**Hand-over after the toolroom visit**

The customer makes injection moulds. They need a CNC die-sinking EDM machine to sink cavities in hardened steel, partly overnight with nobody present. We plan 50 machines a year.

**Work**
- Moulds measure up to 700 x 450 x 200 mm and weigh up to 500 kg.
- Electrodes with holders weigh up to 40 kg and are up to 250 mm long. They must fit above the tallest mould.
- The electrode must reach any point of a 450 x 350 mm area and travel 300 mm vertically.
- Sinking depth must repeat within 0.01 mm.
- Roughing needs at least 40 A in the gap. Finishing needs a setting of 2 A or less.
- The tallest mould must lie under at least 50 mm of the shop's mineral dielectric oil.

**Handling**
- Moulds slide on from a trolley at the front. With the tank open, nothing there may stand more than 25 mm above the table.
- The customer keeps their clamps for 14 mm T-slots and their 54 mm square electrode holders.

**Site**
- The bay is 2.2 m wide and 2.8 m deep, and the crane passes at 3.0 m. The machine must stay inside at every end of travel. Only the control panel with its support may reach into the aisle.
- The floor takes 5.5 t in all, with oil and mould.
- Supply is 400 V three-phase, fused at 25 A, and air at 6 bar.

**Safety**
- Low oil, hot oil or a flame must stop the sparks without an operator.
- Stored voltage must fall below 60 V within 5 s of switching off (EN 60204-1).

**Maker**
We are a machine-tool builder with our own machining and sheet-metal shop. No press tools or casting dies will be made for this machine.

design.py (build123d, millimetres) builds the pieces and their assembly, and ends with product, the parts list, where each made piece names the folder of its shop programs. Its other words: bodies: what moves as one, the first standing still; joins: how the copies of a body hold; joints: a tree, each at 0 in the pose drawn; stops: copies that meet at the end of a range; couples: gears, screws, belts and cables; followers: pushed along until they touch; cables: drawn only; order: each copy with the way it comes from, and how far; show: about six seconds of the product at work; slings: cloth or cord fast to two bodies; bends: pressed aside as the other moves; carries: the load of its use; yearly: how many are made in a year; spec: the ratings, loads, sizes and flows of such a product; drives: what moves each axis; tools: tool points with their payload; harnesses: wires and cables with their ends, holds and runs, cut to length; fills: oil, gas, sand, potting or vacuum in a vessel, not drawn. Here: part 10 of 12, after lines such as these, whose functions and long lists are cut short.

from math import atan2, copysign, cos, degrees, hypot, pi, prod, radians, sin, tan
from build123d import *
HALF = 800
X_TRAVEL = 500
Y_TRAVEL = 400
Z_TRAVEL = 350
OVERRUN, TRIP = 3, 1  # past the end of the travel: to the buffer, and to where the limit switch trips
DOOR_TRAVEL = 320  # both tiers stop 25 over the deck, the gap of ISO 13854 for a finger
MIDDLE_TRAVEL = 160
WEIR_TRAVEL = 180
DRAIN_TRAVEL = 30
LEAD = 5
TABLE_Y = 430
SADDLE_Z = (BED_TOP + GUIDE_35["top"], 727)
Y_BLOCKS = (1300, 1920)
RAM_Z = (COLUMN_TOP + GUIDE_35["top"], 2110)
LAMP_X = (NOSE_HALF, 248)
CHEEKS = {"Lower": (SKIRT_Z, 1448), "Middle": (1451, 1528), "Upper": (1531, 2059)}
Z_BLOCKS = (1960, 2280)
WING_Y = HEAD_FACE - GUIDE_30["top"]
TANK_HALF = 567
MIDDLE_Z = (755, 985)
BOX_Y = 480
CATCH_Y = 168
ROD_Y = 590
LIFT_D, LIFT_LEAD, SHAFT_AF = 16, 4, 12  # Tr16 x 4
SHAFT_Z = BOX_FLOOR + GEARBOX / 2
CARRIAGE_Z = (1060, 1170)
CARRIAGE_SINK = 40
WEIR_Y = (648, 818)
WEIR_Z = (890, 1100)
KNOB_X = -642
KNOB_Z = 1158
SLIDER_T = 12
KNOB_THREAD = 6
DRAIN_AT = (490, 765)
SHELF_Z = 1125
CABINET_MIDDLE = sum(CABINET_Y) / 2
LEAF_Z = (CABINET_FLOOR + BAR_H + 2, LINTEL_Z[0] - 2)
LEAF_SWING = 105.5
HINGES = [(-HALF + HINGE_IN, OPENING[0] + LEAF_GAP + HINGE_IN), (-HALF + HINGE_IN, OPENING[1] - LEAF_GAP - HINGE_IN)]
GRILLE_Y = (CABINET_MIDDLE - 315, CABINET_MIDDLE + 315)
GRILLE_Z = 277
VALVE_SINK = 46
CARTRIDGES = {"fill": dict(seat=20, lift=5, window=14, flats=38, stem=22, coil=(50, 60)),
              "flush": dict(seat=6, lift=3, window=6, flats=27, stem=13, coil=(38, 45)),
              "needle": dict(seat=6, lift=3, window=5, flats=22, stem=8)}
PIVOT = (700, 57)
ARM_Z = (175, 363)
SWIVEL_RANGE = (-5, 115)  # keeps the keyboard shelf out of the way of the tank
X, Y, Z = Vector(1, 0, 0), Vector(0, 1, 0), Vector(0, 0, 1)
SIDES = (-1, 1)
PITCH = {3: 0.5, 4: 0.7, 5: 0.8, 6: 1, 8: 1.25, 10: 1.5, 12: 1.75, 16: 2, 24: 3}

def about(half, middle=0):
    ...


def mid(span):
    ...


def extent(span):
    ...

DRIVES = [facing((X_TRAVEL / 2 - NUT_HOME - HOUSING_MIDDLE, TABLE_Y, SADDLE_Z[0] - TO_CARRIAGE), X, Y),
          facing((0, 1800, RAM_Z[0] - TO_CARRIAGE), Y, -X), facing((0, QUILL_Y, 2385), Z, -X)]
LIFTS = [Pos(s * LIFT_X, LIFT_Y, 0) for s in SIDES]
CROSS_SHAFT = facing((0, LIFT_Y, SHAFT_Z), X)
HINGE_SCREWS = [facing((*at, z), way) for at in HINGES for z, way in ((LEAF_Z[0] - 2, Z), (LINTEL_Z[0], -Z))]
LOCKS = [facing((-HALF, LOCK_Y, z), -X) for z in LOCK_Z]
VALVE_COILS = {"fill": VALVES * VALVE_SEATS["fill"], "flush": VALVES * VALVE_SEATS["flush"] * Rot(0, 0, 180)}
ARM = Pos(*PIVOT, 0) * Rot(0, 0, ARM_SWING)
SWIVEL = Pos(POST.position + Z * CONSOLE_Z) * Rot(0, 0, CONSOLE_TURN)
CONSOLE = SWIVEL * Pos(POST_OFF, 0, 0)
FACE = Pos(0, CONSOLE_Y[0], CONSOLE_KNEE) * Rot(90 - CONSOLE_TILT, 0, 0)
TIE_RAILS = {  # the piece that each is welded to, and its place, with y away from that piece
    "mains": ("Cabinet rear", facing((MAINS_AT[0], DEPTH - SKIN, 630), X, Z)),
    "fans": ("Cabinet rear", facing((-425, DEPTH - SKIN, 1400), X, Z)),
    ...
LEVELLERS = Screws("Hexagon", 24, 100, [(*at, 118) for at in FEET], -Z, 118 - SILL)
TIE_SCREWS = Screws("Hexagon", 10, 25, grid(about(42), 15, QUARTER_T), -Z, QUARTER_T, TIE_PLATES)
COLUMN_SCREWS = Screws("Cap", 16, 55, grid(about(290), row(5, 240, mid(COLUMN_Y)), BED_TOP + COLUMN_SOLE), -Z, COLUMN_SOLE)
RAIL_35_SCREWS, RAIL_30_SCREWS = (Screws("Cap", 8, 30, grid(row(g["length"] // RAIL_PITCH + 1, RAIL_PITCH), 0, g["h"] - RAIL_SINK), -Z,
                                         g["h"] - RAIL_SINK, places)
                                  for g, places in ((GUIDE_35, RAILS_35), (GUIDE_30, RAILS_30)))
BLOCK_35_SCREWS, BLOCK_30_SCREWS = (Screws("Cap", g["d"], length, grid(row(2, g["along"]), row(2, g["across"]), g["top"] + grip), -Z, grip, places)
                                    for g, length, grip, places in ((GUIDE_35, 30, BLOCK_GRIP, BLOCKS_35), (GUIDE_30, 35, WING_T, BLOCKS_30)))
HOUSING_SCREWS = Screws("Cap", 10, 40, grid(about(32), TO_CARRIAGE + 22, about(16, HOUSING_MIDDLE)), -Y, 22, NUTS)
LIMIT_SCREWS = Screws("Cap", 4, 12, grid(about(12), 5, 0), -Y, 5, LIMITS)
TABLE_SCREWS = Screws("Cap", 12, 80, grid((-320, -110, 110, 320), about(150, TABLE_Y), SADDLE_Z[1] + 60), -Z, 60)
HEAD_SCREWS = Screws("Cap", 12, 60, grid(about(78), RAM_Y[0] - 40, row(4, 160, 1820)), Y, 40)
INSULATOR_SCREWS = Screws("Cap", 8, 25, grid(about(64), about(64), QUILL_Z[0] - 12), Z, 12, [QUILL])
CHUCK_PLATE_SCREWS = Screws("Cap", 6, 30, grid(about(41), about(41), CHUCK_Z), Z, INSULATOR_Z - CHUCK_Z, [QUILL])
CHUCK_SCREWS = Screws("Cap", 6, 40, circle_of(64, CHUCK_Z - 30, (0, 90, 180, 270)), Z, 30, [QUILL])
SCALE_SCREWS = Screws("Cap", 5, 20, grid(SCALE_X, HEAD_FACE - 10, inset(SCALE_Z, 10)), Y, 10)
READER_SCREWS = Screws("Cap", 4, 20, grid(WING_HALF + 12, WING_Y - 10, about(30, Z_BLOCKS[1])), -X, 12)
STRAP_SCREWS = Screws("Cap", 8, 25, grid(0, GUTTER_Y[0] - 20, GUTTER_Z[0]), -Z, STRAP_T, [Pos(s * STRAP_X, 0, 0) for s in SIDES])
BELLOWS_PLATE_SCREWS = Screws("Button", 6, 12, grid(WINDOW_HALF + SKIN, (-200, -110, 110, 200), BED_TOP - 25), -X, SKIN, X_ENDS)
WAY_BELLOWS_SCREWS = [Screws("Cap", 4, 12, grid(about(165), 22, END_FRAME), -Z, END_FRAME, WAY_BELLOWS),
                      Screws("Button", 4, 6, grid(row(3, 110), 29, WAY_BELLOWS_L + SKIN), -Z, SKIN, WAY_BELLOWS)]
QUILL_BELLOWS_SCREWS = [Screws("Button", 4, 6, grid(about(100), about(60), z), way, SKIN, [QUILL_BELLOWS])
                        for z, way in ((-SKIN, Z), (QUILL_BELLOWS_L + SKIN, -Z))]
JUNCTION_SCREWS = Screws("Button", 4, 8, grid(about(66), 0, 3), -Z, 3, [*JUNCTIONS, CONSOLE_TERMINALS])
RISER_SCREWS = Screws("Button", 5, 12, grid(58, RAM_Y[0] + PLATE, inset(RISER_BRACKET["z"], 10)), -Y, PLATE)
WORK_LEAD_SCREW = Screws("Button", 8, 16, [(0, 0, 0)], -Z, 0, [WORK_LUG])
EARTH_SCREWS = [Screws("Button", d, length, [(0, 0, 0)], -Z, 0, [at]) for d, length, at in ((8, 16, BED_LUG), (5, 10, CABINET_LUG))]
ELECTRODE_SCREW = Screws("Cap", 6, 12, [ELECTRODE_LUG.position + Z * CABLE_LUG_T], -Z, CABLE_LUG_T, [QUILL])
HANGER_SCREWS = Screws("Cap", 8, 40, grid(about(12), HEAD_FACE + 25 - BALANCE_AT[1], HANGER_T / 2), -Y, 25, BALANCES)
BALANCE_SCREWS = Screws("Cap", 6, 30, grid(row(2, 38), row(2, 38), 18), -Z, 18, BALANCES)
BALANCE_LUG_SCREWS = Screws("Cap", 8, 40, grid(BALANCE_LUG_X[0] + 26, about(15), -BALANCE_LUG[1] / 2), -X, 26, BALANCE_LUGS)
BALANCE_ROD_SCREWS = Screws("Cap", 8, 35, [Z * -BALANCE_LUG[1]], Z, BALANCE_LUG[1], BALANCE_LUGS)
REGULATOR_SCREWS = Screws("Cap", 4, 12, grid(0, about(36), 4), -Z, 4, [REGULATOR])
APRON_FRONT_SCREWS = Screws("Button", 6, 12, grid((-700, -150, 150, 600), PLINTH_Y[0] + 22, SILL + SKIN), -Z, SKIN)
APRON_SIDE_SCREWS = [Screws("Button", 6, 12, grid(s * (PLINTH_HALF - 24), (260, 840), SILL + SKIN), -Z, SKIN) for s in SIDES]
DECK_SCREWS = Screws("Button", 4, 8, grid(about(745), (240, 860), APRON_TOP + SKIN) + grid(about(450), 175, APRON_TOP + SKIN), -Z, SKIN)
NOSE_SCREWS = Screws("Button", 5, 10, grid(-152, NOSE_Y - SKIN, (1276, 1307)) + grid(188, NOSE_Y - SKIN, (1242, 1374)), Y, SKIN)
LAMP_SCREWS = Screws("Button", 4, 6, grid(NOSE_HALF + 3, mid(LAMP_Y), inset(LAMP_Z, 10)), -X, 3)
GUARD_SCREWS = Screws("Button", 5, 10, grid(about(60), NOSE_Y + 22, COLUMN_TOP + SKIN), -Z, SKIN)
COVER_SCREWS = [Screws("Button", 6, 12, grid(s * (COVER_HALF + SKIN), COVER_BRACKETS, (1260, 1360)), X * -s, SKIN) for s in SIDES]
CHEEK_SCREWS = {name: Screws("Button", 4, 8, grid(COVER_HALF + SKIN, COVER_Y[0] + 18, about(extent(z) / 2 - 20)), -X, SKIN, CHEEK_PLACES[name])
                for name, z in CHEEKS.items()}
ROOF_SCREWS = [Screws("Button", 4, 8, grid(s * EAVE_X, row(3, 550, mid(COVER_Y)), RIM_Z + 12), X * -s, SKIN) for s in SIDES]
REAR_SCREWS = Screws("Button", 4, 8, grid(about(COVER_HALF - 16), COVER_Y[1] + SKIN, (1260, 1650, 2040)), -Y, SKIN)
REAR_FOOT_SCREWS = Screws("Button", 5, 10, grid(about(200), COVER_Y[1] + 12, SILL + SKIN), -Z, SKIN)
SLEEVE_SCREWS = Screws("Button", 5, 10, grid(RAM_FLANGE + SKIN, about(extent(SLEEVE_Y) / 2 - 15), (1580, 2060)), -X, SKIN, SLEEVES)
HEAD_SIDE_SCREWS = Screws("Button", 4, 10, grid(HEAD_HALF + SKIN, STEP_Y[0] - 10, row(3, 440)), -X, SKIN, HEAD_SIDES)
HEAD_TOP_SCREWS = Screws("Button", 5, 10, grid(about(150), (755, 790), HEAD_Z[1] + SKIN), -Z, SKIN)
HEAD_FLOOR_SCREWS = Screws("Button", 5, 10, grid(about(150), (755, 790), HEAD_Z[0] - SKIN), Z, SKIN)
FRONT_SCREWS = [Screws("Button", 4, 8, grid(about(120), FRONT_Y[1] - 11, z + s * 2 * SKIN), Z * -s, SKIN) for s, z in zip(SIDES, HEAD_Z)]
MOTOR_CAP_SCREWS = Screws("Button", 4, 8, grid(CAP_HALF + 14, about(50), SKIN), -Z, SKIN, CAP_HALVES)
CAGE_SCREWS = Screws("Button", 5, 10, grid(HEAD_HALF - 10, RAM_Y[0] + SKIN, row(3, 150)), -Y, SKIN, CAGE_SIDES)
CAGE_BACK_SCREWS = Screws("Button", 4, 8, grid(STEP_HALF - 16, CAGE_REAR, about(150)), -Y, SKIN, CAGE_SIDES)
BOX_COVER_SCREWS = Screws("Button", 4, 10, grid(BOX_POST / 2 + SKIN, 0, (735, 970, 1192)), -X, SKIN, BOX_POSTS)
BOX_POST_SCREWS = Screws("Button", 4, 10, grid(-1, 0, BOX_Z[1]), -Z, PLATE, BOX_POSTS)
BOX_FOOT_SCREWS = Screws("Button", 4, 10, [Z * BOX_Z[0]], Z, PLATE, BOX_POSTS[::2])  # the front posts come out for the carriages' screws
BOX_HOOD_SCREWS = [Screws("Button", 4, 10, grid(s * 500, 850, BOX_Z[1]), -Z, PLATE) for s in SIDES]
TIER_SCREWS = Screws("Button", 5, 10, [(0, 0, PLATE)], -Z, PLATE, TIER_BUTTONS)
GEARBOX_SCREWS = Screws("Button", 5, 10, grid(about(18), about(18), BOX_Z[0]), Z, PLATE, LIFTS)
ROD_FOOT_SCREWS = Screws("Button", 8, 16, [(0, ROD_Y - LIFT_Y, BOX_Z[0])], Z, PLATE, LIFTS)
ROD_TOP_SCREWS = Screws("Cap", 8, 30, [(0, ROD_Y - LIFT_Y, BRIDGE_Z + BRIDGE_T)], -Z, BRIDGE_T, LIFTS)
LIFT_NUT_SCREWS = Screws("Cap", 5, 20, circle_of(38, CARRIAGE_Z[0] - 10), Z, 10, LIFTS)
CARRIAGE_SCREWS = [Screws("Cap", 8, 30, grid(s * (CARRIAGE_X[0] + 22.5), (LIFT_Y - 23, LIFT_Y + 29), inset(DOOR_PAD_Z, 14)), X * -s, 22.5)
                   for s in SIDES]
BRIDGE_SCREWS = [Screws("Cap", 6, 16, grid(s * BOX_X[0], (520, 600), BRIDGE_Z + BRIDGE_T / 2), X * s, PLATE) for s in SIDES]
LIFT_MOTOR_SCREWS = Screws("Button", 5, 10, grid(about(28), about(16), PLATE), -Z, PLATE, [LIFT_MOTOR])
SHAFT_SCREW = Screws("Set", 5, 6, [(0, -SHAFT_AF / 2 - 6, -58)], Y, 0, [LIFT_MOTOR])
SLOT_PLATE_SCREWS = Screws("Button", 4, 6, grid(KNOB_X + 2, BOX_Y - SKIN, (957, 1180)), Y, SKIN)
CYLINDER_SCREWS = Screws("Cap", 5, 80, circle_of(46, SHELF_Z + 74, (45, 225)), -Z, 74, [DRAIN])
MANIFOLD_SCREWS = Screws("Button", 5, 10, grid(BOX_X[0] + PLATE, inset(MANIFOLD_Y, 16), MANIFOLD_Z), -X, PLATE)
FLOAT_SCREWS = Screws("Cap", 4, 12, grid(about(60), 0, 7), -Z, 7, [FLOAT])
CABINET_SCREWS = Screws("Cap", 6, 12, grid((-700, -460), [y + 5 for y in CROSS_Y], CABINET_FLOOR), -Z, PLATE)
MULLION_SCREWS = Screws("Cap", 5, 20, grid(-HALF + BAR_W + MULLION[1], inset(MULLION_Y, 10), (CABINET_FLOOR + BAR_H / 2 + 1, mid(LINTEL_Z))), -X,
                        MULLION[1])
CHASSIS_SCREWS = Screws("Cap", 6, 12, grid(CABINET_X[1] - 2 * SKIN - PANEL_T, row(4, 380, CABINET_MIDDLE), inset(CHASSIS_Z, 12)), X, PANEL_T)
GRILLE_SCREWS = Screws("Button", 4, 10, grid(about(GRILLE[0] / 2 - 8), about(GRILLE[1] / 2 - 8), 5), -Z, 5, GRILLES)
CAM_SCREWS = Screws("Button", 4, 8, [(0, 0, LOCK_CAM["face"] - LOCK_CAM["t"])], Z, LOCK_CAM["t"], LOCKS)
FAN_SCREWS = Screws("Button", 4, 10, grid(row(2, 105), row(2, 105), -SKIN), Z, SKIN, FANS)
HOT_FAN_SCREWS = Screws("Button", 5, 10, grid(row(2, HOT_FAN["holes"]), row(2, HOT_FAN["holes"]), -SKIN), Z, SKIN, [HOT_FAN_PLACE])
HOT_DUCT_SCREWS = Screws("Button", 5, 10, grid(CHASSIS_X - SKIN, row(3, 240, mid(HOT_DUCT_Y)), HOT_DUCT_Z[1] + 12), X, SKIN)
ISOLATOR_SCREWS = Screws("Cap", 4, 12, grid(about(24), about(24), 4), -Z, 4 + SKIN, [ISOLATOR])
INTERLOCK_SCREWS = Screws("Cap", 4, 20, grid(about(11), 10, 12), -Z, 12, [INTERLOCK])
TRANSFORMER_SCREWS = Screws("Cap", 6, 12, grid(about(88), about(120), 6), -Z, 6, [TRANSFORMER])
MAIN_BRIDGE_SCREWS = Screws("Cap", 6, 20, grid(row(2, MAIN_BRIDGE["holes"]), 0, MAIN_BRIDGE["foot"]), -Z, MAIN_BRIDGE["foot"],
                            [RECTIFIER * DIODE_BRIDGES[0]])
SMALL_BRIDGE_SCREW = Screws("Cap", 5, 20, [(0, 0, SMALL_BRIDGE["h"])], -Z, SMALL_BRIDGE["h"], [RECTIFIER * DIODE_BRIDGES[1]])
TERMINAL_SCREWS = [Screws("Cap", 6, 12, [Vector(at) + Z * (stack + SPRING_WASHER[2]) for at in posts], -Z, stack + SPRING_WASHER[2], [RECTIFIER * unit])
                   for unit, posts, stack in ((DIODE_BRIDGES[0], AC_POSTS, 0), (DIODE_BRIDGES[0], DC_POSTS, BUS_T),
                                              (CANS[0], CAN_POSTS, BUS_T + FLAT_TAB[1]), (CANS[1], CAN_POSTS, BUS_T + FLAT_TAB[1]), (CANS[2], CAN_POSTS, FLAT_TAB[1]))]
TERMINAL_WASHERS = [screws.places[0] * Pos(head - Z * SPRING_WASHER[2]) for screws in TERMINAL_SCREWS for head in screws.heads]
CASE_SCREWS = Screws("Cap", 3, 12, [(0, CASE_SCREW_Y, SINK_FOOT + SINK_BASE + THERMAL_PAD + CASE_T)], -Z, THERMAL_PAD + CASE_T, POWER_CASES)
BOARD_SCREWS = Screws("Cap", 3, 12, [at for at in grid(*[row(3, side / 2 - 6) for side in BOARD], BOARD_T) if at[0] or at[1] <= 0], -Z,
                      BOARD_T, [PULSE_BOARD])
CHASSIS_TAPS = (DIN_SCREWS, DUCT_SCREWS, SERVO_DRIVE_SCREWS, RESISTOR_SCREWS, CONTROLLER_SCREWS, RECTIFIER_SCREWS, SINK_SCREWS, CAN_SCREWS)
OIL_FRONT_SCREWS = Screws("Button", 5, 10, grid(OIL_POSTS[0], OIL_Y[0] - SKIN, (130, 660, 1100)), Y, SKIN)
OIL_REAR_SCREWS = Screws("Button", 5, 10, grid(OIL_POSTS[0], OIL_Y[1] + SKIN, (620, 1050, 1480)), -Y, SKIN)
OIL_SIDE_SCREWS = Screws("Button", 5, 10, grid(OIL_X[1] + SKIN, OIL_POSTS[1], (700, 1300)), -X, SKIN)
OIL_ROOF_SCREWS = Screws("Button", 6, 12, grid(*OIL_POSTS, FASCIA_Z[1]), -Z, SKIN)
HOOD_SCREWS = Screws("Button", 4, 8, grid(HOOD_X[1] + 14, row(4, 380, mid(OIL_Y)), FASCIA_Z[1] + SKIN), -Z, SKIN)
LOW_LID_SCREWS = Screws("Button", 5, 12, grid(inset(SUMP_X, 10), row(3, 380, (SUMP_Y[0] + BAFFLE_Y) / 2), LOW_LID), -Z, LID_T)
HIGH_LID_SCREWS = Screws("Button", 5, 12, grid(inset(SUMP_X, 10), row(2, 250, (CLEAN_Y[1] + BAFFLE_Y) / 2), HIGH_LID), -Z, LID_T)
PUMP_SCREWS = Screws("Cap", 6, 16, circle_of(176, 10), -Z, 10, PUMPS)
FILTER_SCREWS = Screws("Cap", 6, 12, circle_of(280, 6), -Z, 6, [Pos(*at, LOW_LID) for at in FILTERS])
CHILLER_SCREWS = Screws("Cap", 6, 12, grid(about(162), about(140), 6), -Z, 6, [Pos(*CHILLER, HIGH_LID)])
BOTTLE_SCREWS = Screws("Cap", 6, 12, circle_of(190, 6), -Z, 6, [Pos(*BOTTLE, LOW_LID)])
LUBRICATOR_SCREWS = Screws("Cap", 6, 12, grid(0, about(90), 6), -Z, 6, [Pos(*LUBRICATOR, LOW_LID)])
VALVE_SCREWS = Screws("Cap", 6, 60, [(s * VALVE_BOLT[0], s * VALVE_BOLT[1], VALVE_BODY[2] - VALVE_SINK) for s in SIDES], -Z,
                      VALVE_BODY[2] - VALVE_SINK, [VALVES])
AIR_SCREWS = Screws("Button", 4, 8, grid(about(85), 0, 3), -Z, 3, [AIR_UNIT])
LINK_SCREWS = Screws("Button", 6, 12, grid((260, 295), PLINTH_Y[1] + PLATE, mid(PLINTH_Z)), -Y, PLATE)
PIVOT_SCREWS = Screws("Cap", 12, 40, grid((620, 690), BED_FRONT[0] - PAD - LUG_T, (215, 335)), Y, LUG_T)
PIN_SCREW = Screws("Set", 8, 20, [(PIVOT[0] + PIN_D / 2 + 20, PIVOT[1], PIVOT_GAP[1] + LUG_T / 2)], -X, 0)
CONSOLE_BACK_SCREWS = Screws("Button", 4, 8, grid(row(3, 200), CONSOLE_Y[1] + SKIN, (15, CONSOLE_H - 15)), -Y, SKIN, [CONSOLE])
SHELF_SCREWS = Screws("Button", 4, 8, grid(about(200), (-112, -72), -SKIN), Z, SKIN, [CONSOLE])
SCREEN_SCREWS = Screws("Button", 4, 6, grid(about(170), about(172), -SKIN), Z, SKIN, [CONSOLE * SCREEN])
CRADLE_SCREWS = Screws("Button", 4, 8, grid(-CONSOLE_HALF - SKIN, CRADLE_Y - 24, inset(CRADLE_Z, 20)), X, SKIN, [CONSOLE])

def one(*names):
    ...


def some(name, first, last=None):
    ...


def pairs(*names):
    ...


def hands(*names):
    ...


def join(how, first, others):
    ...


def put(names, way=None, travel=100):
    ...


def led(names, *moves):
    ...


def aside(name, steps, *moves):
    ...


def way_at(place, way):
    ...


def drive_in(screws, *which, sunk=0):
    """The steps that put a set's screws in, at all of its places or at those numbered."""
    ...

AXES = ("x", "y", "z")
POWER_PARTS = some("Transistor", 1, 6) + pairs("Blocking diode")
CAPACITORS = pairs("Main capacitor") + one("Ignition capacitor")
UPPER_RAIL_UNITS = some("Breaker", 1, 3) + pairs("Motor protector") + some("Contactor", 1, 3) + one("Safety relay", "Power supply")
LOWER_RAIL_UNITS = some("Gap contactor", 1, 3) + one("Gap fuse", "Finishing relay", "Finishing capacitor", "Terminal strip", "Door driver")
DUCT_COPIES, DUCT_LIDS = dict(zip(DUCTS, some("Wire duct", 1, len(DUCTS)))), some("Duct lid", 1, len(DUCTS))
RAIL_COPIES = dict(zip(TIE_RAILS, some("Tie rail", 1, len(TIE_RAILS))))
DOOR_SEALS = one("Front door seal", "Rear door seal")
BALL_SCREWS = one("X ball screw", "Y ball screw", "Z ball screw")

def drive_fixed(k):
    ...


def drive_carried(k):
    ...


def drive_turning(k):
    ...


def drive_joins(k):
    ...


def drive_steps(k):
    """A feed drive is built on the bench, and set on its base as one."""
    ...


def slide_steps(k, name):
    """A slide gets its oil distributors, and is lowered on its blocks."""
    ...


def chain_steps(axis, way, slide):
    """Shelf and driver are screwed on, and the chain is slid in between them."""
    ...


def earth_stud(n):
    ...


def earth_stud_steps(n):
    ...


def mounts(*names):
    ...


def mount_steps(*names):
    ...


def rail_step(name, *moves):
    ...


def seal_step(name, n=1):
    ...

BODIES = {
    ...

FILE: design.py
    "ram": [*one("Ram", "Head", "Linear scale", "Head front", "Head top", "Head floor", "Motor cap lid", "Head back", "Quill bellows",
                 "Balance regulator", "Riser bracket"), "Quill bellows frame-2", "Junction box-2", *JUNCTION_SCREWS.copies[1],
            *mounts("ram", "hangers"), *RISER_SCREWS.all,
            *pairs("Rail 30", "Ram cover", "Head side", "Motor cap half", "Perforated cover", "Balance hanger", "Balance cylinder"),
            *some("Dowel", 3, 4),
            *some("Guide block 35", 5, 8), *drive_carried(1), *drive_fixed(2), *sum(BLOCK_35_SCREWS.copies[4:], []),
            *[copy for s in (HEAD_SCREWS, RAIL_30_SCREWS, SCALE_SCREWS, SLEEVE_SCREWS, HEAD_SIDE_SCREWS, HEAD_TOP_SCREWS, HEAD_FLOOR_SCREWS, *FRONT_SCREWS,
                             MOTOR_CAP_SCREWS,
                             CAGE_SCREWS, CAGE_BACK_SCREWS, QUILL_BELLOWS_SCREWS[1], HANGER_SCREWS, BALANCE_SCREWS, REGULATOR_SCREWS)
              for copy in s.all]],
    "quill": [*one("Quill", "Scale reader", "Quill tray", "Quill bellows frame", "Insulator", "Chuck plate", "Chuck", "Chuck ring",
                   "Air fitting", "Cable lug M6"),
              *pairs("Balance rod", "Balance lug"), *some("Guide block 30", 1, 4), *some("Bracket dowel", 13, 16), *drive_carried(2),
              *[copy for s in (BLOCK_30_SCREWS, READER_SCREWS, INSULATOR_SCREWS, CHUCK_PLATE_SCREWS, CHUCK_SCREWS, QUILL_BELLOWS_SCREWS[0],
                               ELECTRODE_SCREW, BALANCE_LUG_SCREWS, BALANCE_ROD_SCREWS) for copy in s.all]],
    **{f"{axis} screw": drive_turning(k) for k, axis in enumerate(AXES)},
    "upper tier": [*one("Upper tier", "Front rim"), *pairs("Side rim", "Lift nut"), *hands("Lift carriage"), *some("Tier button", 1, 4),
                   *some("Linear bush", 1, 4), *some("Bush circlip", 1, 8), *some("Tier hook", 16, 20), *pairs("Door pad"),
                   *[copy for s in (TIER_SCREWS, LIFT_NUT_SCREWS, *CARRIAGE_SCREWS) for copy in s.all]],
    "middle tier": [*one("Middle tier", "Tier rib", "Upper seal"), *some("Catch bar", 3, 6), *pairs("Tier shoe"), *some("Tier pad", 1, 6),
                    *some("Tier hook", 6, 15)],
    "left lift screw": one("Lift screw", "Gearbox output"),
    "right lift screw": ["Lift screw-2", "Gearbox output-2"],
    "cross shaft": [*one("Cross shaft", "Lift motor shaft"), *pairs("Gearbox input"), *SHAFT_SCREW.all],
    "weir": one("Weir", "Weir hood", "Weir arm", "Weir slider", "Level switch") + some("Nut M10", 3),
    "weir knob": one("Weir knob"),
    "drain plug": one("Drain piston", "Drain stem", "Drain plug", "Drain washer") + pairs("Nut M8"),
    "fill poppet": one("Fill poppet"),
    "flush poppet": one("Flush poppet"),
    "front door": [*one("Front door", "Grille"), *earth_stud(1), *pairs("Lock housing", "Lock ring"), *GRILLE_SCREWS.copies[0]],
    "rear door": [*one("Rear door", "Door lip"), "Grille-2", *earth_stud(2), *GRILLE_SCREWS.copies[1]],
    "upper lock": [*one("Lock barrel", "Lock cam"), *CAM_SCREWS.copies[0]],
    "lower lock": ["Lock barrel-2", "Lock cam-2", *CAM_SCREWS.copies[1]],
    "arm": [*one("Arm hub", "Arm top", "Arm bottom", "Large sleeve", "Middle sleeve", "Small sleeve", "Post", "Post spigot", "Swivel washer",
                 "Swivel stop pin", "Swivel wave washer", "Swivel nut", "Arm grommet"),
            *pairs("Arm side", "Pivot bush")],
    "console": [*one("Swivel hub", "Swivel bush", "Console shell", "Console back", "Keyboard shelf", "Pendant cradle", "Screen", "Screen glass",
                     "Screen keys", "Stop button", "Keyboard", "Mouse"),
                *one("Pendant", "Pendant stop", "Pendant keys", "Pendant display", "Pendant magnet"),
                "Console terminals-1", *pairs("Lead grommet"), RAIL_COPIES["console"], *JUNCTION_SCREWS.copies[3],
                *hands("Console side"), *pairs("Meter", "Push button"),
                *some("Meter stud", 1, 4), *some("Nut M3", 1, 4), *some("Button ring", 1, 3),
                *[copy for s in (CONSOLE_BACK_SCREWS, SHELF_SCREWS, SCREEN_SCREWS, CRADLE_SCREWS) for copy in s.all]],
}

JOINS = [
    *[j for k in range(3) for j in drive_joins(k)],
    *join("press", "Bed-1", pairs("Dowel")), *join("press", "Ram-1", some("Dowel", 3, 4)), ["Ram wiper-1", "Rail guard-1", "glue"],
    *join("press", "Saddle-1", some("Dowel", 5, 6)), *join("press", "Quill-1", some("Bracket dowel", 13, 14)),
    *join("press", "Chuck plate-1", some("Bracket dowel", 15, 16)),
    *join("glue", "Quill bellows-1", pairs("Quill bellows frame")),
    *[[f"Way bellows frame-{n + end}", f"Way bellows-{n}", "glue"] for n in (1, 2) for end in (0, 2)],
    # plinth, gutter and covers: MIG and TIG seams
    *join("weld", "Plinth front-1", [*hands("Plinth"), *pairs("Plinth tie")]),
    *join("weld", "Plinth left-1", ["Plinth rear-1", *pairs("Plinth bearer")]), ["Plinth bearer-3", "Plinth right-1", "weld"],
    *[[plate, arm, "weld"] for plate, arm in zip(some("Tie plate", 1, 5), some("Plinth bearer", 1, 3) + pairs("Plinth tie"))],
    *join("weld", "Gutter-1", [*pairs("Gutter end", "Gutter strap"), "Return pipe-1"]),
    *join("weld", "Column roof-1", pairs("Roof gable")), *join("weld", "Motor cap half-1", ["Motor cap half-2", "Motor cap lid-1"]),
    *join("weld", "Tank wall-1",
          [*one("Tank floor", "Tank back", "Tank duct", "Overflow chute", "Drain shelf", "Switch plate"), *hands("Box tray"),
           *pairs("Catch bar", "Weir guide", "Tier wedge")]),
    *join("weld", "Tank floor-1", [*one("Fill socket", "Tank back", "Tank duct"), *hands("Box wall")]), ["Spout-1", "Tank duct-1", "weld"],
    *join("weld", "Box tray left-1", ["Box post-2", *one("Overflow chute", "Stop sleeve")]),
    *join("weld", "Box tray right-1", ["Box post-4", "Stop sleeve-2"]),
    *join("weld", "Middle tier-1", some("Catch bar", 3, 6) + pairs("Tier shoe")), *join("weld", "Upper tier-1", ["Front rim-1", *pairs("Side rim")]),
    *join("weld", "Tank wall-1", some("Tier hook", 1, 5)), *join("weld", "Middle tier-1", ["Tier rib-1", *some("Tier hook", 6, 15)]),
    *join("weld", "Upper tier-1", some("Tier hook", 16, 20) + pairs("Door pad")), ["Fill socket-1", "Tank duct-1", "weld"],
    *join("weld", "Weir hood-1", one("Weir", "Weir arm")), ["Weir slider-1", "Weir arm-1", "weld"],
    *join("glue", "Tank wall-1", ["Lower seal-1", *pairs("Post seal")]), ["Upper seal-1", "Middle tier-1", "glue"],
    ["Level scale-1", "Slot plate-1", "glue"], ["Drain washer-1", "Drain plug-1", "glue"],
    *join("glue", "Middle tier-1", some("Tier pad", 1, 6)), *join("snap", "Lift carriage left-1", some("Bush circlip", 1, 4)),
    *join("snap", "Lift carriage right-1", some("Bush circlip", 5, 8)),
    *[[bush, bridge, "press"] for bush, bridge in zip(pairs("Lift bush"), hands("Lift bridge"))],
    # cabinet
    *join("weld", "Cabinet floor-1", one("Cabinet front", "Cabinet rear", "Cabinet back", "Cabinet sill")),
    *[j for end in one("Cabinet front", "Cabinet rear") for j in join("weld", end, one("Cabinet back", "Cabinet lintel", "Cabinet roof"))],
    ["Cabinet top rail-1", "Cabinet roof-1", "weld"],
    *join("weld", "Cabinet top panel-1", one("Cabinet lintel", "Cabinet top rail")), ["Door lip-1", "Rear door-1", "weld"],
    *[[angle, frame, "weld"]
      for angle, frame in zip([*pairs("Jamb stop"), *one("Sill stop", "Lintel stop")],
                              one("Cabinet front", "Cabinet rear", "Cabinet floor", "Cabinet top panel"))],
    *[j for seal, jamb in zip(DOOR_SEALS, pairs("Jamb stop")) for j in join("glue", seal, [jamb, *one("Sill stop", "Lintel stop")])],
    ["Earth stud-1", "Front door-1", "press"], ["Earth stud-2", "Rear door-1", "press"], *join("press", "Lintel stop-1", some("Earth stud", 3, 4)),
    *join("press", "Cabinet back-1", some("Clinch nut", 1, 8)), *join("press", "Chassis-1", some("Standoff", 1, 8)),
    *join("solder", "Pulse board-1", POWER_PARTS),
    *join("snap", "DIN rail-1", UPPER_RAIL_UNITS), *join("weld", "Resistor duct-1", one("Duct end", "Duct outlet")),
    *join("snap", "DIN rail-2", LOWER_RAIL_UNITS),
    *[[lid, duct, "snap"] for lid, duct in zip(DUCT_LIDS, DUCT_COPIES.values())],
    *[[clamp, can, "clamp"] for clamp, can in zip(some("Capacitor clamp", 1, 3), CAPACITORS)],
    # oil unit
    *join("weld", "Reservoir shell-1",
          [*pairs("Reservoir side", "Oil post"), *some("Reservoir skid", 1, 5), "Reservoir socket-1", "Reservoir socket-3"]),
    *join("weld", "Clean room floor-1", [*pairs("Reservoir side", "Rear oil post"), "Reservoir baffle-2", "Reservoir socket-2"]),
    *join("weld", "Reservoir baffle-2", pairs("Reservoir side")), ["Oil link-1", "Reservoir side-1", "weld"],
    *[["Sludge hatch-1", rim, "rests"] for rim in ["Reservoir shell-1", *pairs("Reservoir side")]], ["Hose seal-1", "Reservoir shell-1", "snap"],
    *join("weld", "Reservoir side-1", [*some("Lid lug", 1, 3), *some("Lid lug", 7, 8), "Reservoir baffle-1"]),
    *join("weld", "Reservoir side-2", [*some("Lid lug", 4, 6), *some("Lid lug", 9, 10), "Reservoir baffle-1"]),
    ["Gauge panel-1", "Oil roof-1", "weld"], *join("weld", "Cooler hood-1", pairs("Hood end")),
    # arm and console
    *join("weld", "Pivot plate-1", [*pairs("Pivot lug"), "Arm stop-1"]),
    *[j for side in pairs("Arm side")
      for j in join("weld", side, one("Arm hub", "Arm top", "Arm bottom", "Large sleeve", "Middle sleeve", "Small sleeve"))],
    *join("weld", "Post-1", one("Arm top", "Post spigot")), *join("press", "Arm hub-1", pairs("Pivot bush")),
    ["Swivel stop pin-1", "Post spigot-1", "press"], ["Swivel bush-1", "Swivel hub-1", "press"],
    *join("weld", "Console shell-1", ["Swivel hub-1", *hands("Console side")]), *join("press", "Console shell-1", some("Meter stud", 1, 4)),
    *join("rests", "Keyboard shelf-1", one("Keyboard", "Mouse")), ["Pendant magnet-1", "Pendant-1", "glue"],
    ["Pendant magnet-1", "Pendant cradle-1", "magnet"], *join("glue", "Screen-1", one("Screen glass", "Screen keys")),
    ["Entry seal-1", "Cabinet front-1", "snap"],
    # tie rails are tacked on before coating
    *[[RAIL_COPIES[name], f"{host}-1", "weld"] for name, (host, _) in TIE_RAILS.items()], [RAIL_COPIES["console"], "Console side right-1", "weld"],
]

BASE_STEPS = [
    put(one("Bed")), put(some("Nut M24", 1, 6), Z), *drive_in(LEVELLERS), put(some("Levelling pad", 1, 6), -Z, 30),
    *aside("plinth", [put(one("Plinth front")), put(one("Plinth left"), -X), put(one("Plinth right"), X), put(one("Plinth rear"), Y),
                      put(pairs("Plinth bearer"), X),
                      put(some("Plinth bearer", 3), -X), put(pairs("Plinth tie"), Y), put(some("Tie plate", 1, 5), Z)], Z * 600),
    *drive_in(TIE_SCREWS), *mount_steps("bed ceiling", "bed front", "bed left", "bed rear"),
    put(pairs("Rail 35"), Z), *drive_in(RAIL_35_SCREWS, 0, 1), put(some("Guide block 35", 1, 2), -X, 600),
    put(some("Guide block 35", 3, 4), X, 600), *drive_steps(0),
    *slide_steps(0, "Saddle"), *drive_in(BLOCK_35_SCREWS, 0, 1, 2, 3), *drive_in(HOUSING_SCREWS, 0),
    put(one("Junction box"), Y), *drive_in(JUNCTION_SCREWS, 0), *mount_steps("saddle", "saddle left", "saddle right"),
    *drive_in(WORK_LEAD_SCREW), *drive_in(EARTH_SCREWS[0]),
    *aside("left way cover", [put(one("Way bellows")), put(["Way bellows frame-1", "Way bellows frame-3"], -Z)], Z * 300),
    *aside("right way cover", [put(some("Way bellows", 2)), put(["Way bellows frame-2", "Way bellows frame-4"], -Z)], Z * 300),
    *[led(screws, X * s * 16, -Z * 28, X * s * 550) for s, screws in zip(SIDES, WAY_BELLOWS_SCREWS[0].copies)],
    put(pairs("Bellows plate"), Z, 200), *drive_in(BELLOWS_PLATE_SCREWS), *drive_in(WAY_BELLOWS_SCREWS[1]),
    *aside("gutter", [put(one("Gutter")), put(pairs("Gutter end"), Z), put(pairs("Gutter strap"), -Z), put(one("Return pipe"), Y)], Z * 300),
    *drive_in(STRAP_SCREWS),
    *chain_steps("X", Z, -X), *mount_steps("x driver"), put(some("Table ring", 1, 10), Z),
]

ARM_WAY = way_at(ARM, Y)
APRON_STEPS = [
    *aside("pivot bracket", [put(one("Pivot plate")), put([*pairs("Pivot lug"), "Arm stop-1"], -Y)], -Y * 200), *drive_in(PIVOT_SCREWS),
    *aside("console arm", [put(one("Arm hub")), put(one("Arm side"), -ARM_WAY), put(one("Arm top"), Z), put(one("Arm bottom"), -Z, 250),
                           put(some("Arm side", 2), ARM_WAY),
                           put(one("Large sleeve", "Middle sleeve", "Small sleeve"), ARM_WAY), put(one("Post"), Z), put(one("Post spigot"), Z),
                           put(one("Pivot bush"), -Z), put(some("Pivot bush", 2), Z), put(one("Swivel stop pin"), Z), put(one("Swivel washer"), Z)],
           -Y * 200),
    put(one("Pivot wave washer"), -Y), put(one("Pivot pin"), Z, 300), *drive_in(PIN_SCREW), seal_step("Arm grommet"),
    put(one("Apron front"), -Y, 300), *drive_in(APRON_FRONT_SCREWS), put(one("Apron left"), -X, 200), led(one("Apron right"), Y * 150, X * 200),
    *drive_in(APRON_SIDE_SCREWS[0]), *drive_in(APRON_SIDE_SCREWS[1]), put(one("Apron deck", "Service deck"), Z, 600), *drive_in(DECK_SCREWS),
    put(some("Levelling grommet", 1, 4), Z, 15),
]


def carriage_steps(k):
    carriage = hands("Lift carriage")[k]
    bushes = [("Bush circlip", (4 * k + 2, 4 * k + 3)), ("Linear bush", (2 * k + 1, 2 * k + 2)), ("Bush circlip", (4 * k + 1, 4 * k + 4))]
    return aside(f"carriage {k + 1}", [put([f"Lift screw-{k + 1}", f"Lift nut-{k + 1}"]), put([carriage], Z, 150), *drive_in(LIFT_NUT_SCREWS, k),
                                       *[put(some(name, n), Z * s, 60) for name, ends in bushes for n, s in zip(ends, SIDES)]],
                 Z * 550) + drive_in(CARRIAGE_SCREWS[k], sunk=CARRIAGE_SINK)


TANK_STEPS = [
    *aside("tank", [
        put(one("Tank wall")), put(one("Tank floor"), Y, 800), put(one("Fill socket"), -Z), put(one("Tank back"), Z, 500),
        put(one("Tank duct"), -Z, 650), put(one("Spout"), -Z),
        put(one("Drain shelf"), -Y, 400), put(hands("Box wall"), Z, 500), rail_step("weir"),
        put(pairs("Catch bar", "Tier wedge"), Z), put(pairs("Weir guide"), -X),
        put(some("Tier hook", 1, 5), Z), put(hands("Box tray"), Y, 450),
        put(one("Overflow chute", "Switch plate"), Z, 560), put(["Box post-2", "Box post-4", *pairs("Stop sleeve")], Z, 560),
        put(some("Limit switch", 7, 8), X), *drive_in(LIMIT_SCREWS, 6, 7, sunk=30),
        put(some("Hose elbow", 5), -Z), put(one("Check valve"), Z),
        *aside("manifold", [put(one("Flush manifold")), put(one("Gallery plug"), Y, 20)], -X * 100), *drive_in(MANIFOLD_SCREWS),
        put(one("Flush elbow"), X, 30),
        put(one("Lift motor", "Lift motor shaft"), -Z, 200), *drive_in(LIFT_MOTOR_SCREWS),
        put(one("Gearbox", "Gearbox input", "Gearbox output"), Z, 560), put(["Gearbox-2", "Gearbox input-2", "Gearbox output-2"], Z, 560),
        *drive_in(GEARBOX_SCREWS),
        put(one("Cross shaft"), X, 1350), *drive_in(SHAFT_SCREW),
        put(one("Post seal"), -X), put(some("Post seal", 2), X), put(one("Lower seal"), -Y, 400),
        *aside("middle tier", [put(one("Middle tier")), put(some("Catch bar", 3, 6), Z), put(pairs("Tier shoe"), -Z), put(some("Tier pad", 1, 6), -Z),
                               put(some("Tier hook", 6, 15), -Z), put(one("Tier rib"), Z), put(one("Upper seal"), Z)], -Z * 100, -Y * 500),
        *aside("upper tier", [put(one("Upper tier")), put(one("Front rim"), Z), put(pairs("Side rim", "Door pad"), Z),
                              put(some("Tier hook", 16, 20), -Z), *[put(some("Tier button", 1, 4)[k::2], X * -s) for k, s in enumerate(SIDES)],
                              *drive_in(TIER_SCREWS)], -Z * 20, -Y * 600),
        *carriage_steps(0), *carriage_steps(1), put(["Box post-1", "Box post-3"], Z, 560), *drive_in(BOX_FOOT_SCREWS),
        *aside("weir", [put(one("Weir")), put(one("Weir hood"), -X), put(one("Weir arm"), -X), put(one("Weir slider"), -Y),
                        put(one("Level switch"), -Z), put(some("Nut M10", 3), Z)], Z * 350),
        put(pairs("Guide rod"), Z, 560), *drive_in(ROD_FOOT_SCREWS), put(hands("Lift bridge"), Z), put(pairs("Lift bush"), Z),
        *drive_in(ROD_TOP_SCREWS), *drive_in(BRIDGE_SCREWS[0]), *drive_in(BRIDGE_SCREWS[1]),
        *aside("drain plug", [put(one("Drain plug")), put(one("Drain washer"), -Z), put(one("Drain stem"), Z), put(one("Nut M8"), Z, 350),
                              put(some("Nut M8", 2), Z)], Z * 15, -Y * 400, Z * 500),
        put(one("Drain cylinder", "Drain piston"), Z, 150), *drive_in(CYLINDER_SCREWS),
        put(one("Fire nozzle"), X), put(one("Flame sensor"), -X), put(one("Sensor nut"), -X, 35), put(some("Sensor nut", 2), X, 45)],
           Z * 8, X * 15, Z * 600),  # its fill elbow goes under the chain's driver
    put(some("Dowel", 5, 6), Z), *[seal_step(f"Line seal {hand}", n) for hand in ("left", "right") for n in (1, 2)],
    put(hands("Box hood"), Z, 560), *drive_in(BOX_POST_SCREWS), *drive_in(BOX_HOOD_SCREWS[0]), *drive_in(BOX_HOOD_SCREWS[1]),
    put(one("Float switch"), Z, 500), *drive_in(FLOAT_SCREWS),
    put(one("Slot plate"), -Y), *drive_in(SLOT_PLATE_SCREWS), put(one("Level scale"), -Y), put(one("Weir knob"), -Y, 30),
    put(one("Box cover left"), -X), put(one("Box cover right"), X), *drive_in(BOX_COVER_SCREWS),
    led(one("Table"), Z * 250, -Y * 55, Z * 400), *drive_in(TABLE_SCREWS), led(pairs("Flush nozzle"), -Z * 12, -X * 40, Z * 400),
]

COLUMN_STEPS = [
    put(one("Column"), Z, 800), put(pairs("Dowel"), Z, 60), *drive_in(COLUMN_SCREWS),
    put(some("Rail 35", 3, 4), Z), *drive_in(RAIL_35_SCREWS, 2, 3), put(some("Guide block 35", 5, 6), -Y, 600),
    put(some("Guide block 35", 7, 8), Y, 250),
    *mount_steps("column rear", "column left", "column right", "oil trunk", "lamp", "column tail"), *drive_steps(1),
    put(one("Nose cover"), -Y, 60), *drive_in(NOSE_SCREWS), put(one("Work lamp"), X, 60), *drive_in(LAMP_SCREWS, sunk=extent(LAMP_X)),
    put(one("Rail guard"), Z), *drive_in(GUARD_SCREWS), put(one("Ram wiper"), Z),
    *slide_steps(1, "Ram"), *drive_in(BLOCK_35_SCREWS, 4, 5, 6, 7), *drive_in(HOUSING_SCREWS, 1), *chain_steps("Y", -X, -X),
    put(some("Dowel", 3, 4), -Y), put(one("Head"), -Y), *drive_in(HEAD_SCREWS), put(some("Junction box", 2), Y), *drive_in(JUNCTION_SCREWS, 1),
    put(pairs("Rail 30"), -Y), *drive_in(RAIL_30_SCREWS), put(some("Guide block 30", 1, 2), Z, 620), put(some("Guide block 30", 3, 4), Z, 300),
    put(one("Linear scale", "Scale reader"), X), *drive_in(SCALE_SCREWS), *drive_steps(2),
    *slide_steps(2, "Quill"), *drive_in(BLOCK_30_SCREWS), *drive_in(HOUSING_SCREWS, 2), *drive_in(READER_SCREWS),
    put(pairs("Balance hanger"), -Y), *drive_in(HANGER_SCREWS, sunk=10),
    *[put([f"Balance cylinder-{n}", f"Balance rod-{n}"], X * s) for n, s in zip((1, 2), SIDES)], *drive_in(BALANCE_SCREWS, sunk=12),
    put(pairs("Balance lug"), -Y, 150), *drive_in(BALANCE_LUG_SCREWS, sunk=24), *drive_in(BALANCE_ROD_SCREWS), *chain_steps("Z", -Y, -Y),
    led(mounts("ram"), X * 60, Z * 400), *mount_steps("hangers"),
    put(one("Head floor"), -Z, 100), *drive_in(HEAD_FLOOR_SCREWS),
    *aside("quill cover", [put(one("Quill bellows")), put(one("Quill bellows frame"), -Z), put(some("Quill bellows frame", 2), Z)], -Z * 100),
    put(one("Quill tray"), -Z), *drive_in(QUILL_BELLOWS_SCREWS[0]), *drive_in(QUILL_BELLOWS_SCREWS[1]),
    put(some("Bracket dowel", 13, 14), -Z), put(one("Insulator"), -Z), *drive_in(INSULATOR_SCREWS, sunk=15),
    *aside("chuck plate", [put(one("Chuck plate")), put(["Air fitting-1", *some("Bracket dowel", 15, 16)], Z), put(one("Cable lug M6"), Z),
                           *drive_in(ELECTRODE_SCREW)], -Z * 100),
    *drive_in(CHUCK_PLATE_SCREWS),
    put(one("Chuck ring"), -Z), put(one("Chuck"), -Z), *drive_in(CHUCK_SCREWS, sunk=16),
]

COVER_STEPS = [
    put(one("Ram cover"), -X, 250), put(some("Ram cover", 2), X, 250), *drive_in(SLEEVE_SCREWS),
    put(one("Head top"), Z, 200), *drive_in(HEAD_TOP_SCREWS), put(one("Head side"), -X), put(some("Head side", 2), X), *drive_in(HEAD_SIDE_SCREWS),
    put(one("Head front"), -Y), *drive_in(FRONT_SCREWS[0]), *drive_in(FRONT_SCREWS[1]),
    *aside("motor cap", [put(one("Motor cap half")), put(some("Motor cap half", 2), Z, 200), put(one("Motor cap lid"), Z)], Z * 200),
    *drive_in(MOTOR_CAP_SCREWS),
    *[step for k, s in enumerate(SIDES) for step in aside(f"column side {k + 1}", [
        put([hands("Column cover")[k]]), put([f"{name} cheek-{k + 1}" for name in CHEEKS], X * -s),
        *[drive_in(screws, k)[0] for screws in CHEEK_SCREWS.values()]], X * s * 200) + drive_in(COVER_SCREWS[k])],
    *aside("column roof", [put(one("Column roof")), put(pairs("Roof gable"), -Z)], Z * 100, Y * 300), *drive_in(ROOF_SCREWS[0]),
    *drive_in(ROOF_SCREWS[1]),
    put(one("Balance regulator", "Riser bracket"), Y), *drive_in(REGULATOR_SCREWS), *drive_in(RISER_SCREWS),
    put(pairs("Perforated cover"), Y), *drive_in(CAGE_SCREWS),
    put(one("Head back"), Y), *drive_in(CAGE_BACK_SCREWS),
    put(some("Grommet", 4, 5), -X), put(one("Column back"), Y), *drive_in(REAR_SCREWS), *drive_in(REAR_FOOT_SCREWS),
    put(one("Air unit"), Y), *drive_in(AIR_SCREWS), seal_step("Air line grommet"),
]


def through_grille(names, place, first, leaf):
    """What is fitted behind a door comes in by the opening for its grille."""
    start = place.position + first
    return led(names, first, X * 50, Vector(0, GRILLE_Y[leaf] - start.Y, GRILLE_Z - start.Z), -X * 200)


CABINET_STEPS = [
    *aside("cabinet", [
        put(one("Cabinet back")), put(some("Clinch nut", 1, 8), X, 10), put(one("Cabinet floor"), -Z), put(one("Cabinet front"), -Y),
        put(one("Cabinet rear"), Y),
        put(one("Cabinet lintel"), Z, 300), put(pairs("Jamb stop"), Z, 1800), put(one("Sill stop"), -X),
        put(one("Cabinet sill", "Cabinet top rail"), -X), put(one("Cabinet top panel"), -X),
        *aside("lintel stop", [put(one("Lintel stop")), *earth_stud_steps(3), *earth_stud_steps(4)], X * 50, Z * 300),
        rail_step("lintel", X * 100, Z * 300), *map(rail_step, ("mains", "fans", "back 1", "back 2", "earths", "front")), put(one("Cabinet roof"), Z),
        put(some("Grommet", 1, 3), -X, 20),
        put(pairs("Eye bolt"), Z, 30), put(pairs("Nut M10"), -Z, 30), led(pairs("Fan"), -Y * 100, -Z * 500, -X * 500), *drive_in(FAN_SCREWS),
        *aside("chassis", [
            put(one("Chassis")), put(some("Standoff", 1, 8), X, 20),
            put([*pairs("DIN rail"), *DUCT_COPIES.values(), *some("Servo drive", 1, 3), *some("Resistor", 1, 6),
                 *some("Capacitor clamp", 1, 3), *one("Ignition resistor", "Controller", "Rectifier sink", "Heat sink")], -X),
            put(some("Thermal pad", 1, 8), -X), *aside("pulse generator", [put(one("Pulse board")), put(POWER_PARTS, -X, 20)], -X * 100),
            *[step for s in (*CHASSIS_TAPS, BOARD_SCREWS, CASE_SCREWS) for step in drive_in(s)],
            put([*CAPACITORS, *one("Main bridge", "Ignition bridge")], -X), *drive_in(MAIN_BRIDGE_SCREWS), *drive_in(SMALL_BRIDGE_SCREW),
            put(one("Plus bar", "Minus bar"), -X), put(pairs("Main bleeder") + one("Ignition bleeder"), -X),
            put(some("Spring washer M6", 1, len(TERMINAL_WASHERS)), -X),
            *[step for s in TERMINAL_SCREWS for step in drive_in(s, sunk=20)],
            put(UPPER_RAIL_UNITS + LOWER_RAIL_UNITS, -X)], -X * 500),
        *drive_in(CHASSIS_SCREWS), led(one("Resistor fan"), -Y * 100, -X * 500), *drive_in(HOT_FAN_SCREWS),
        *aside("hot air duct", [put(one("Resistor duct")), put(one("Duct end"), -Z, 250), put(one("Duct outlet"), Y)], -X * 500), *drive_in(HOT_DUCT_SCREWS),
        put(one("Main switch"), -Y), put(one("Main switch handle"), Y), *drive_in(ISOLATOR_SCREWS), put(one("Mains gland"), Y),
        put(one("Gland nut"), -Y, 20),
        led(one("Door interlock"), X * 40, -Z * 100, -X * 200), *drive_in(INTERLOCK_SCREWS)], -X * 500),
    led(CABINET_SCREWS.all, Z * 40, Y * 60, -X * 500),
    led(EARTH_SCREWS[1].all, Z * 100, -X * 500),
    led(one("Transformer"), Z * 30, -X * 400), led(TRANSFORMER_SCREWS.all, Z * 370, -X * 400),
    seal_step("Entry seal"), *[put([lid], -X, 30) for lid in DUCT_LIDS],
    {**led(one("Mullion"), -X * 100), "turn": {"at": [-HALF, CABINET_MIDDLE, mid(LEAF_Z)], "axis": list(X), "angle": -20}}, *drive_in(MULLION_SCREWS),
    put(DOOR_SEALS, -X, 50), put(pairs("Hinge washer"), Z, 20),
    *aside("rear door", [put(one("Rear door")), put(one("Door lip"), X), *earth_stud_steps(2)], -X * 100),
    *aside("front door", [put(one("Front door")), put(one("Lock housing", "Lock barrel"), -X), put(["Lock housing-2", "Lock barrel-2"], -X),
                          put(pairs("Lock ring"), X, 40), *earth_stud_steps(1)], -X * 100),
    *[through_grille(some("Hinge screw", k + 1), at, way_at(at, Z) * 20, k // 2) for k, at in enumerate(HINGE_SCREWS)],
    *[through_grille(names, at, X * 20, 0) for k, at in enumerate(LOCKS) for names in (some("Lock cam", k + 1), CAM_SCREWS.copies[k])],
    put(pairs("Grille"), -X), *drive_in(GRILLE_SCREWS),
]

OIL_STEPS = [
    *aside("oil unit", [
        put(one("Reservoir shell")), put(one("Reservoir side"), -X), put(one("Reservoir baffle", "Clean room floor"), X, 700),
        put(some("Reservoir baffle", 2), X, 700), put(some("Reservoir socket", 1, 3), X, 150), put(some("Reservoir side", 2), X),
        put(some("Lid lug", 1, 10), Z), put(some("Reservoir skid", 1, 5), -Z), put(one("Oil link"), -X), rail_step("oil"),
        put(pairs("Oil post"), -Y), put(pairs("Rear oil post"), Y), put(one("Settling lid"), X, 700),
        *aside("lid with switch", [put(one("Clean lid")), put(some("Level switch", 2), -Z), put(some("Nut M10", 4), Z)], Z * 100, X * 700),
        *drive_in(LOW_LID_SCREWS), *drive_in(HIGH_LID_SCREWS), put(one("Low level switch"), Z, 520),
        *aside("valve block", [
            put(one("Valve block")), put(one("Valve plug", "Hose union"), -Y), put(some("Gallery plug", 2), Y), put(some("Air fitting", 2, 3), Z),
            put(one("Hose elbow"), X), put(one("Needle valve"), X), put(some("Flush elbow", 2), -X),
            put(one("Fill valve", "Fill poppet", "Fill coil"), Z), put(one("Flush valve", "Flush poppet", "Flush coil"), Z)], Z * 1000),
        *drive_in(VALVE_SCREWS, sunk=VALVE_SINK), put(one("Lubricator"), Z), *drive_in(LUBRICATOR_SCREWS),
        put(some("Filter", 1, 3), Z), *drive_in(FILTER_SCREWS),
        *aside("filter pump with fittings", [put(one("Filter pump")), put(one("Suction strainer"), -Z), put(some("Hose elbow", 2), -Y),
                                             put(some("Air fitting", 4), Z)], Z * 1200),
        *aside("fill pump with fittings", [put(one("Fill pump")), put(some("Suction strainer", 2), -Z), put(some("Hose union", 2), -Y)], Z * 1200),
        *drive_in(PUMP_SCREWS),
        put(one("Extinguisher", "Chiller"), Z, 600), *drive_in(BOTTLE_SCREWS), *drive_in(CHILLER_SCREWS),
        put([*some("Hose elbow", 3, 4), *pairs("Hose corner tee", "Hose tee")], Z),
        put(one("Reservoir plug", "Sight glass", "Return pipe seal", "Hose seal"), -Y), put(some("Reservoir plug", 2), Y),
        put(one("Hose grommet", "Clean hose grommet"), Z, 15),
        put(some("Junction box", 3), Z), *drive_in(JUNCTION_SCREWS, 2), *mount_steps("settling lid", "clean lid"),
        put(one("Oil front"), -Y), *drive_in(OIL_FRONT_SCREWS), put(one("Oil rear"), Y), *drive_in(OIL_REAR_SCREWS),
        *aside("oil roof", [put(one("Oil roof")), put(one("Gauge panel"), -Y), put(["Filter gauge-1", *pairs("Flush gauge")], -Y),
                            put(some("Gauge ring", 1, 3), Y, 30)], Z * 450), *drive_in(OIL_ROOF_SCREWS),
        *aside("cooler hood", [put(one("Cooler hood")), put(one("Hood end"), -Y), put(some("Hood end", 2), Y)], Z * 300), *drive_in(HOOD_SCREWS)],
           Y * 60, X * 600),
    *drive_in(LINK_SCREWS), put(one("Oil side"), X), *drive_in(OIL_SIDE_SCREWS), led(one("Sludge hatch"), Z * 25, Y * 100),
]

FACE_WAY = way_at(CONSOLE * FACE, Z)
CONSOLE_RIGHT = way_at(CONSOLE, X)
CONSOLE_REAR = way_at(CONSOLE, Y)
CONSOLE_STEPS = [
    *aside("console", [put(one("Console shell")), put(some("Meter stud", 1, 4), FACE_WAY, 15), put(one("Swivel hub"), Z, 40),
                       put(one("Console side left"), -CONSOLE_RIGHT),
                       put(one("Console side right"), CONSOLE_RIGHT), rail_step("console", CONSOLE_REAR * 150), put(one("Swivel bush"), Z, 40),
                       *[led(names, -FACE_WAY * 12, CONSOLE_REAR * 30, Z * 70, CONSOLE_REAR * 250)
                         for names in (pairs("Meter"), some("Nut M3", 1, 4))],
                       put(["Stop button-1", *pairs("Push button")], FACE_WAY), put(some("Button ring", 1, 3), -FACE_WAY, 46),
                       put(one("Console terminals"), Z, 40), *drive_in(JUNCTION_SCREWS, 3, sunk=60), put(one("Keyboard shelf"), -Z),
                       *drive_in(SHELF_SCREWS), put(one("Pendant cradle"), -CONSOLE_RIGHT), *drive_in(CRADLE_SCREWS)], Z * 100),
    put(one("Swivel wave washer"), Z, 30), put(one("Swivel nut"), Z, 30), put(one("Screen", "Screen glass", "Screen keys"), FACE_WAY),
    *drive_in(SCREEN_SCREWS),
    led(one("Keyboard", "Mouse"), Z * 20, -CONSOLE_REAR * 200), seal_step("Lead grommet"),
    *aside("pendant", [put(one("Pendant", "Pendant stop", "Pendant keys", "Pendant display")), put(one("Pendant magnet"), CONSOLE_REAR)],
           -CONSOLE_REAR * 100),
    seal_step("Lead grommet", 2), put(one("Console back"), CONSOLE_REAR), *drive_in(CONSOLE_BACK_SCREWS),
]
ORDER = BASE_STEPS + APRON_STEPS + TANK_STEPS + COLUMN_STEPS + COVER_STEPS + CABINET_STEPS + OIL_STEPS + CONSOLE_STEPS


def joint(name, kind, on, moves, at, axis, span=None, **more):
    return {"name": name, "type": kind, "on": on, "moves": moves, "at": list(at), "axis": list(axis),
            **({"range": list(span)} if span else {}), **more}


def stop(name, at, *between):
    return {"joint": name, "at": at, "between": list(between)}


RANGES = [about(X_TRAVEL / 2 + OVERRUN), (-Y_TRAVEL - OVERRUN, OVERRUN), (-Z_TRAVEL - OVERRUN, OVERRUN)]
ARM_RANGE = (-62, 0)
UNLOCKED = {"upper lock": 90, "lower lock": 90}
JOINTS = [
    joint("x axis", "slide", "frame", "table", (0, TABLE_Y, SADDLE_Z[0]), X, RANGES[0]),
    joint("y axis", "slide", "frame", "ram", (0, mid(Y_BLOCKS), RAM_Z[0]), Y, RANGES[1]),
    joint("z axis", "slide", "ram", "quill", (0, WING_Y, mid(Z_BLOCKS)), Z, RANGES[2]),
    *[joint(f"{axis} screw", "hinge", on, f"{axis} screw", d.position, way)
      for axis, on, d, way in zip(AXES, ("frame", "frame", "ram"), DRIVES, (X, Y, Z))],
    joint("tank door", "slide", "table", "upper tier", (0, ROD_Y, mid(CARRIAGE_Z)), Z, (-DOOR_TRAVEL, 0)),
    joint("middle tier", "slide", "table", "middle tier", (0, CATCH_Y, mid(MIDDLE_Z)), Z, (-MIDDLE_TRAVEL, 0)),
    *[joint(f"{hand} lift screw", "hinge", "table", f"{hand} lift screw", at.position + Z * SHAFT_Z, Z)
      for hand, at in zip(("left", "right"), LIFTS)],
    joint("cross shaft", "hinge", "table", "cross shaft", CROSS_SHAFT.position, X),
    joint("weir", "slide", "table", "weir", (-TANK_HALF, mid(WEIR_Y), mid(WEIR_Z)), Z, (-WEIR_TRAVEL, 0), after={"weir knob": 180},
          holds_by=one("Weir knob", "Slot plate")),
    joint("weir knob", "screw", "weir", "weir knob", (KNOB_X, BOX_Y, KNOB_Z), -Y, (0, 360 * SLIDER_T / PITCH[KNOB_THREAD]),
          pitch=PITCH[KNOB_THREAD], comes_out=True),
    joint("drain", "slide", "table", "drain plug", (*DRAIN_AT, SHELF_Z), Z, (0, DRAIN_TRAVEL)),
    *[joint(f"{kind} valve", "slide", "frame", f"{kind} poppet", at.position, Z, (0, CARTRIDGES[kind]["lift"])) for kind, at in VALVE_COILS.items()],
    joint("front door", "hinge", "frame", "front door", (*HINGES[0], mid(LEAF_Z)), Z, (0, LEAF_SWING), after=UNLOCKED, holds_by="hand"),
    joint("rear door", "hinge", "frame", "rear door", (*HINGES[1], mid(LEAF_Z)), -Z, (0, LEAF_SWING),
          after={**UNLOCKED, "front door": 90}, holds_by="hand"),
    *[joint(name, "hinge", "front door", name, at.position, X) for name, at in zip(UNLOCKED, LOCKS)],
    joint("arm", "hinge", "frame", "arm", (*PIVOT, mid(ARM_Z)), Z, ARM_RANGE, holds_by=["Pivot wave washer-1", "Pivot bush-2"]),
    joint("console", "hinge", "arm", "console", SWIVEL.position, Z, SWIVEL_RANGE, holds_by=one("Swivel wave washer", "Swivel hub")),
]

STOPS = [
    *[stop(f"{axis} axis", RANGES[k][1 - end], f"Ball nut-{k + 1}", f"Buffer-{2 * k + 1 + end}") for k, axis in enumerate(AXES) for end in (0, 1)],
    stop("tank door", 0, "Lift carriage right-1", "Lift bridge right-1"), stop("tank door", -DOOR_TRAVEL, "Lift carriage right-1", "Stop sleeve-2"),
    stop("middle tier", -MIDDLE_TRAVEL, "Catch bar-3", "Catch bar-1"),
    *[stop("weir", at, "Weir knob-1", "Box hood left-1") for at in (-WEIR_TRAVEL, 0)],
    stop("drain", 0, "Drain washer-1", "Tank floor-1"), stop("drain", DRAIN_TRAVEL, "Drain piston-1", "Drain cylinder-1"),
    *[stop(f"{kind} valve", at, *one(f"{kind.title()} poppet", f"{kind.title()} valve")) for kind in VALVE_COILS for at in (0, CARTRIDGES[kind]["lift"])],
    stop("front door", 0, "Front door-1", "Door lip-1"), stop("front door", LEAF_SWING, "Front door-1", "Cabinet front-1"),
    stop("rear door", 0, "Door lip-1", "Mullion-1"), stop("rear door", LEAF_SWING, "Rear door-1", "Cabinet rear-1"),
    stop("arm", ARM_RANGE[0], "Arm side-1", "Apron front-1"), stop("arm", ARM_RANGE[1], "Arm side-2", "Arm stop-1"),
    *[stop("console", at, "Console shell-1", "Swivel stop pin-1") for at in SWIVEL_RANGE],
]

COUPLES = [
    *[{"follows": f"{axis} screw", "drive": f"{axis} axis", "ratio": -360 / LEAD, "between": [BALL_SCREWS[k], f"Ball nut-{k + 1}"], "unit": True}
      for k, axis in enumerate(AXES)],
    *[{"follows": f"{hand} lift screw", "drive": "tank door", "ratio": -360 / LIFT_LEAD, "between": [f"Lift screw-{n}", f"Lift nut-{n}"],
       "unit": True} for n, hand in ((1, "left"), (2, "right"))],
    {"follows": "cross shaft", "drive": "right lift screw", "ratio": 1, "between": ["Gearbox input-2", "Gearbox output-2"], "unit": True},
]
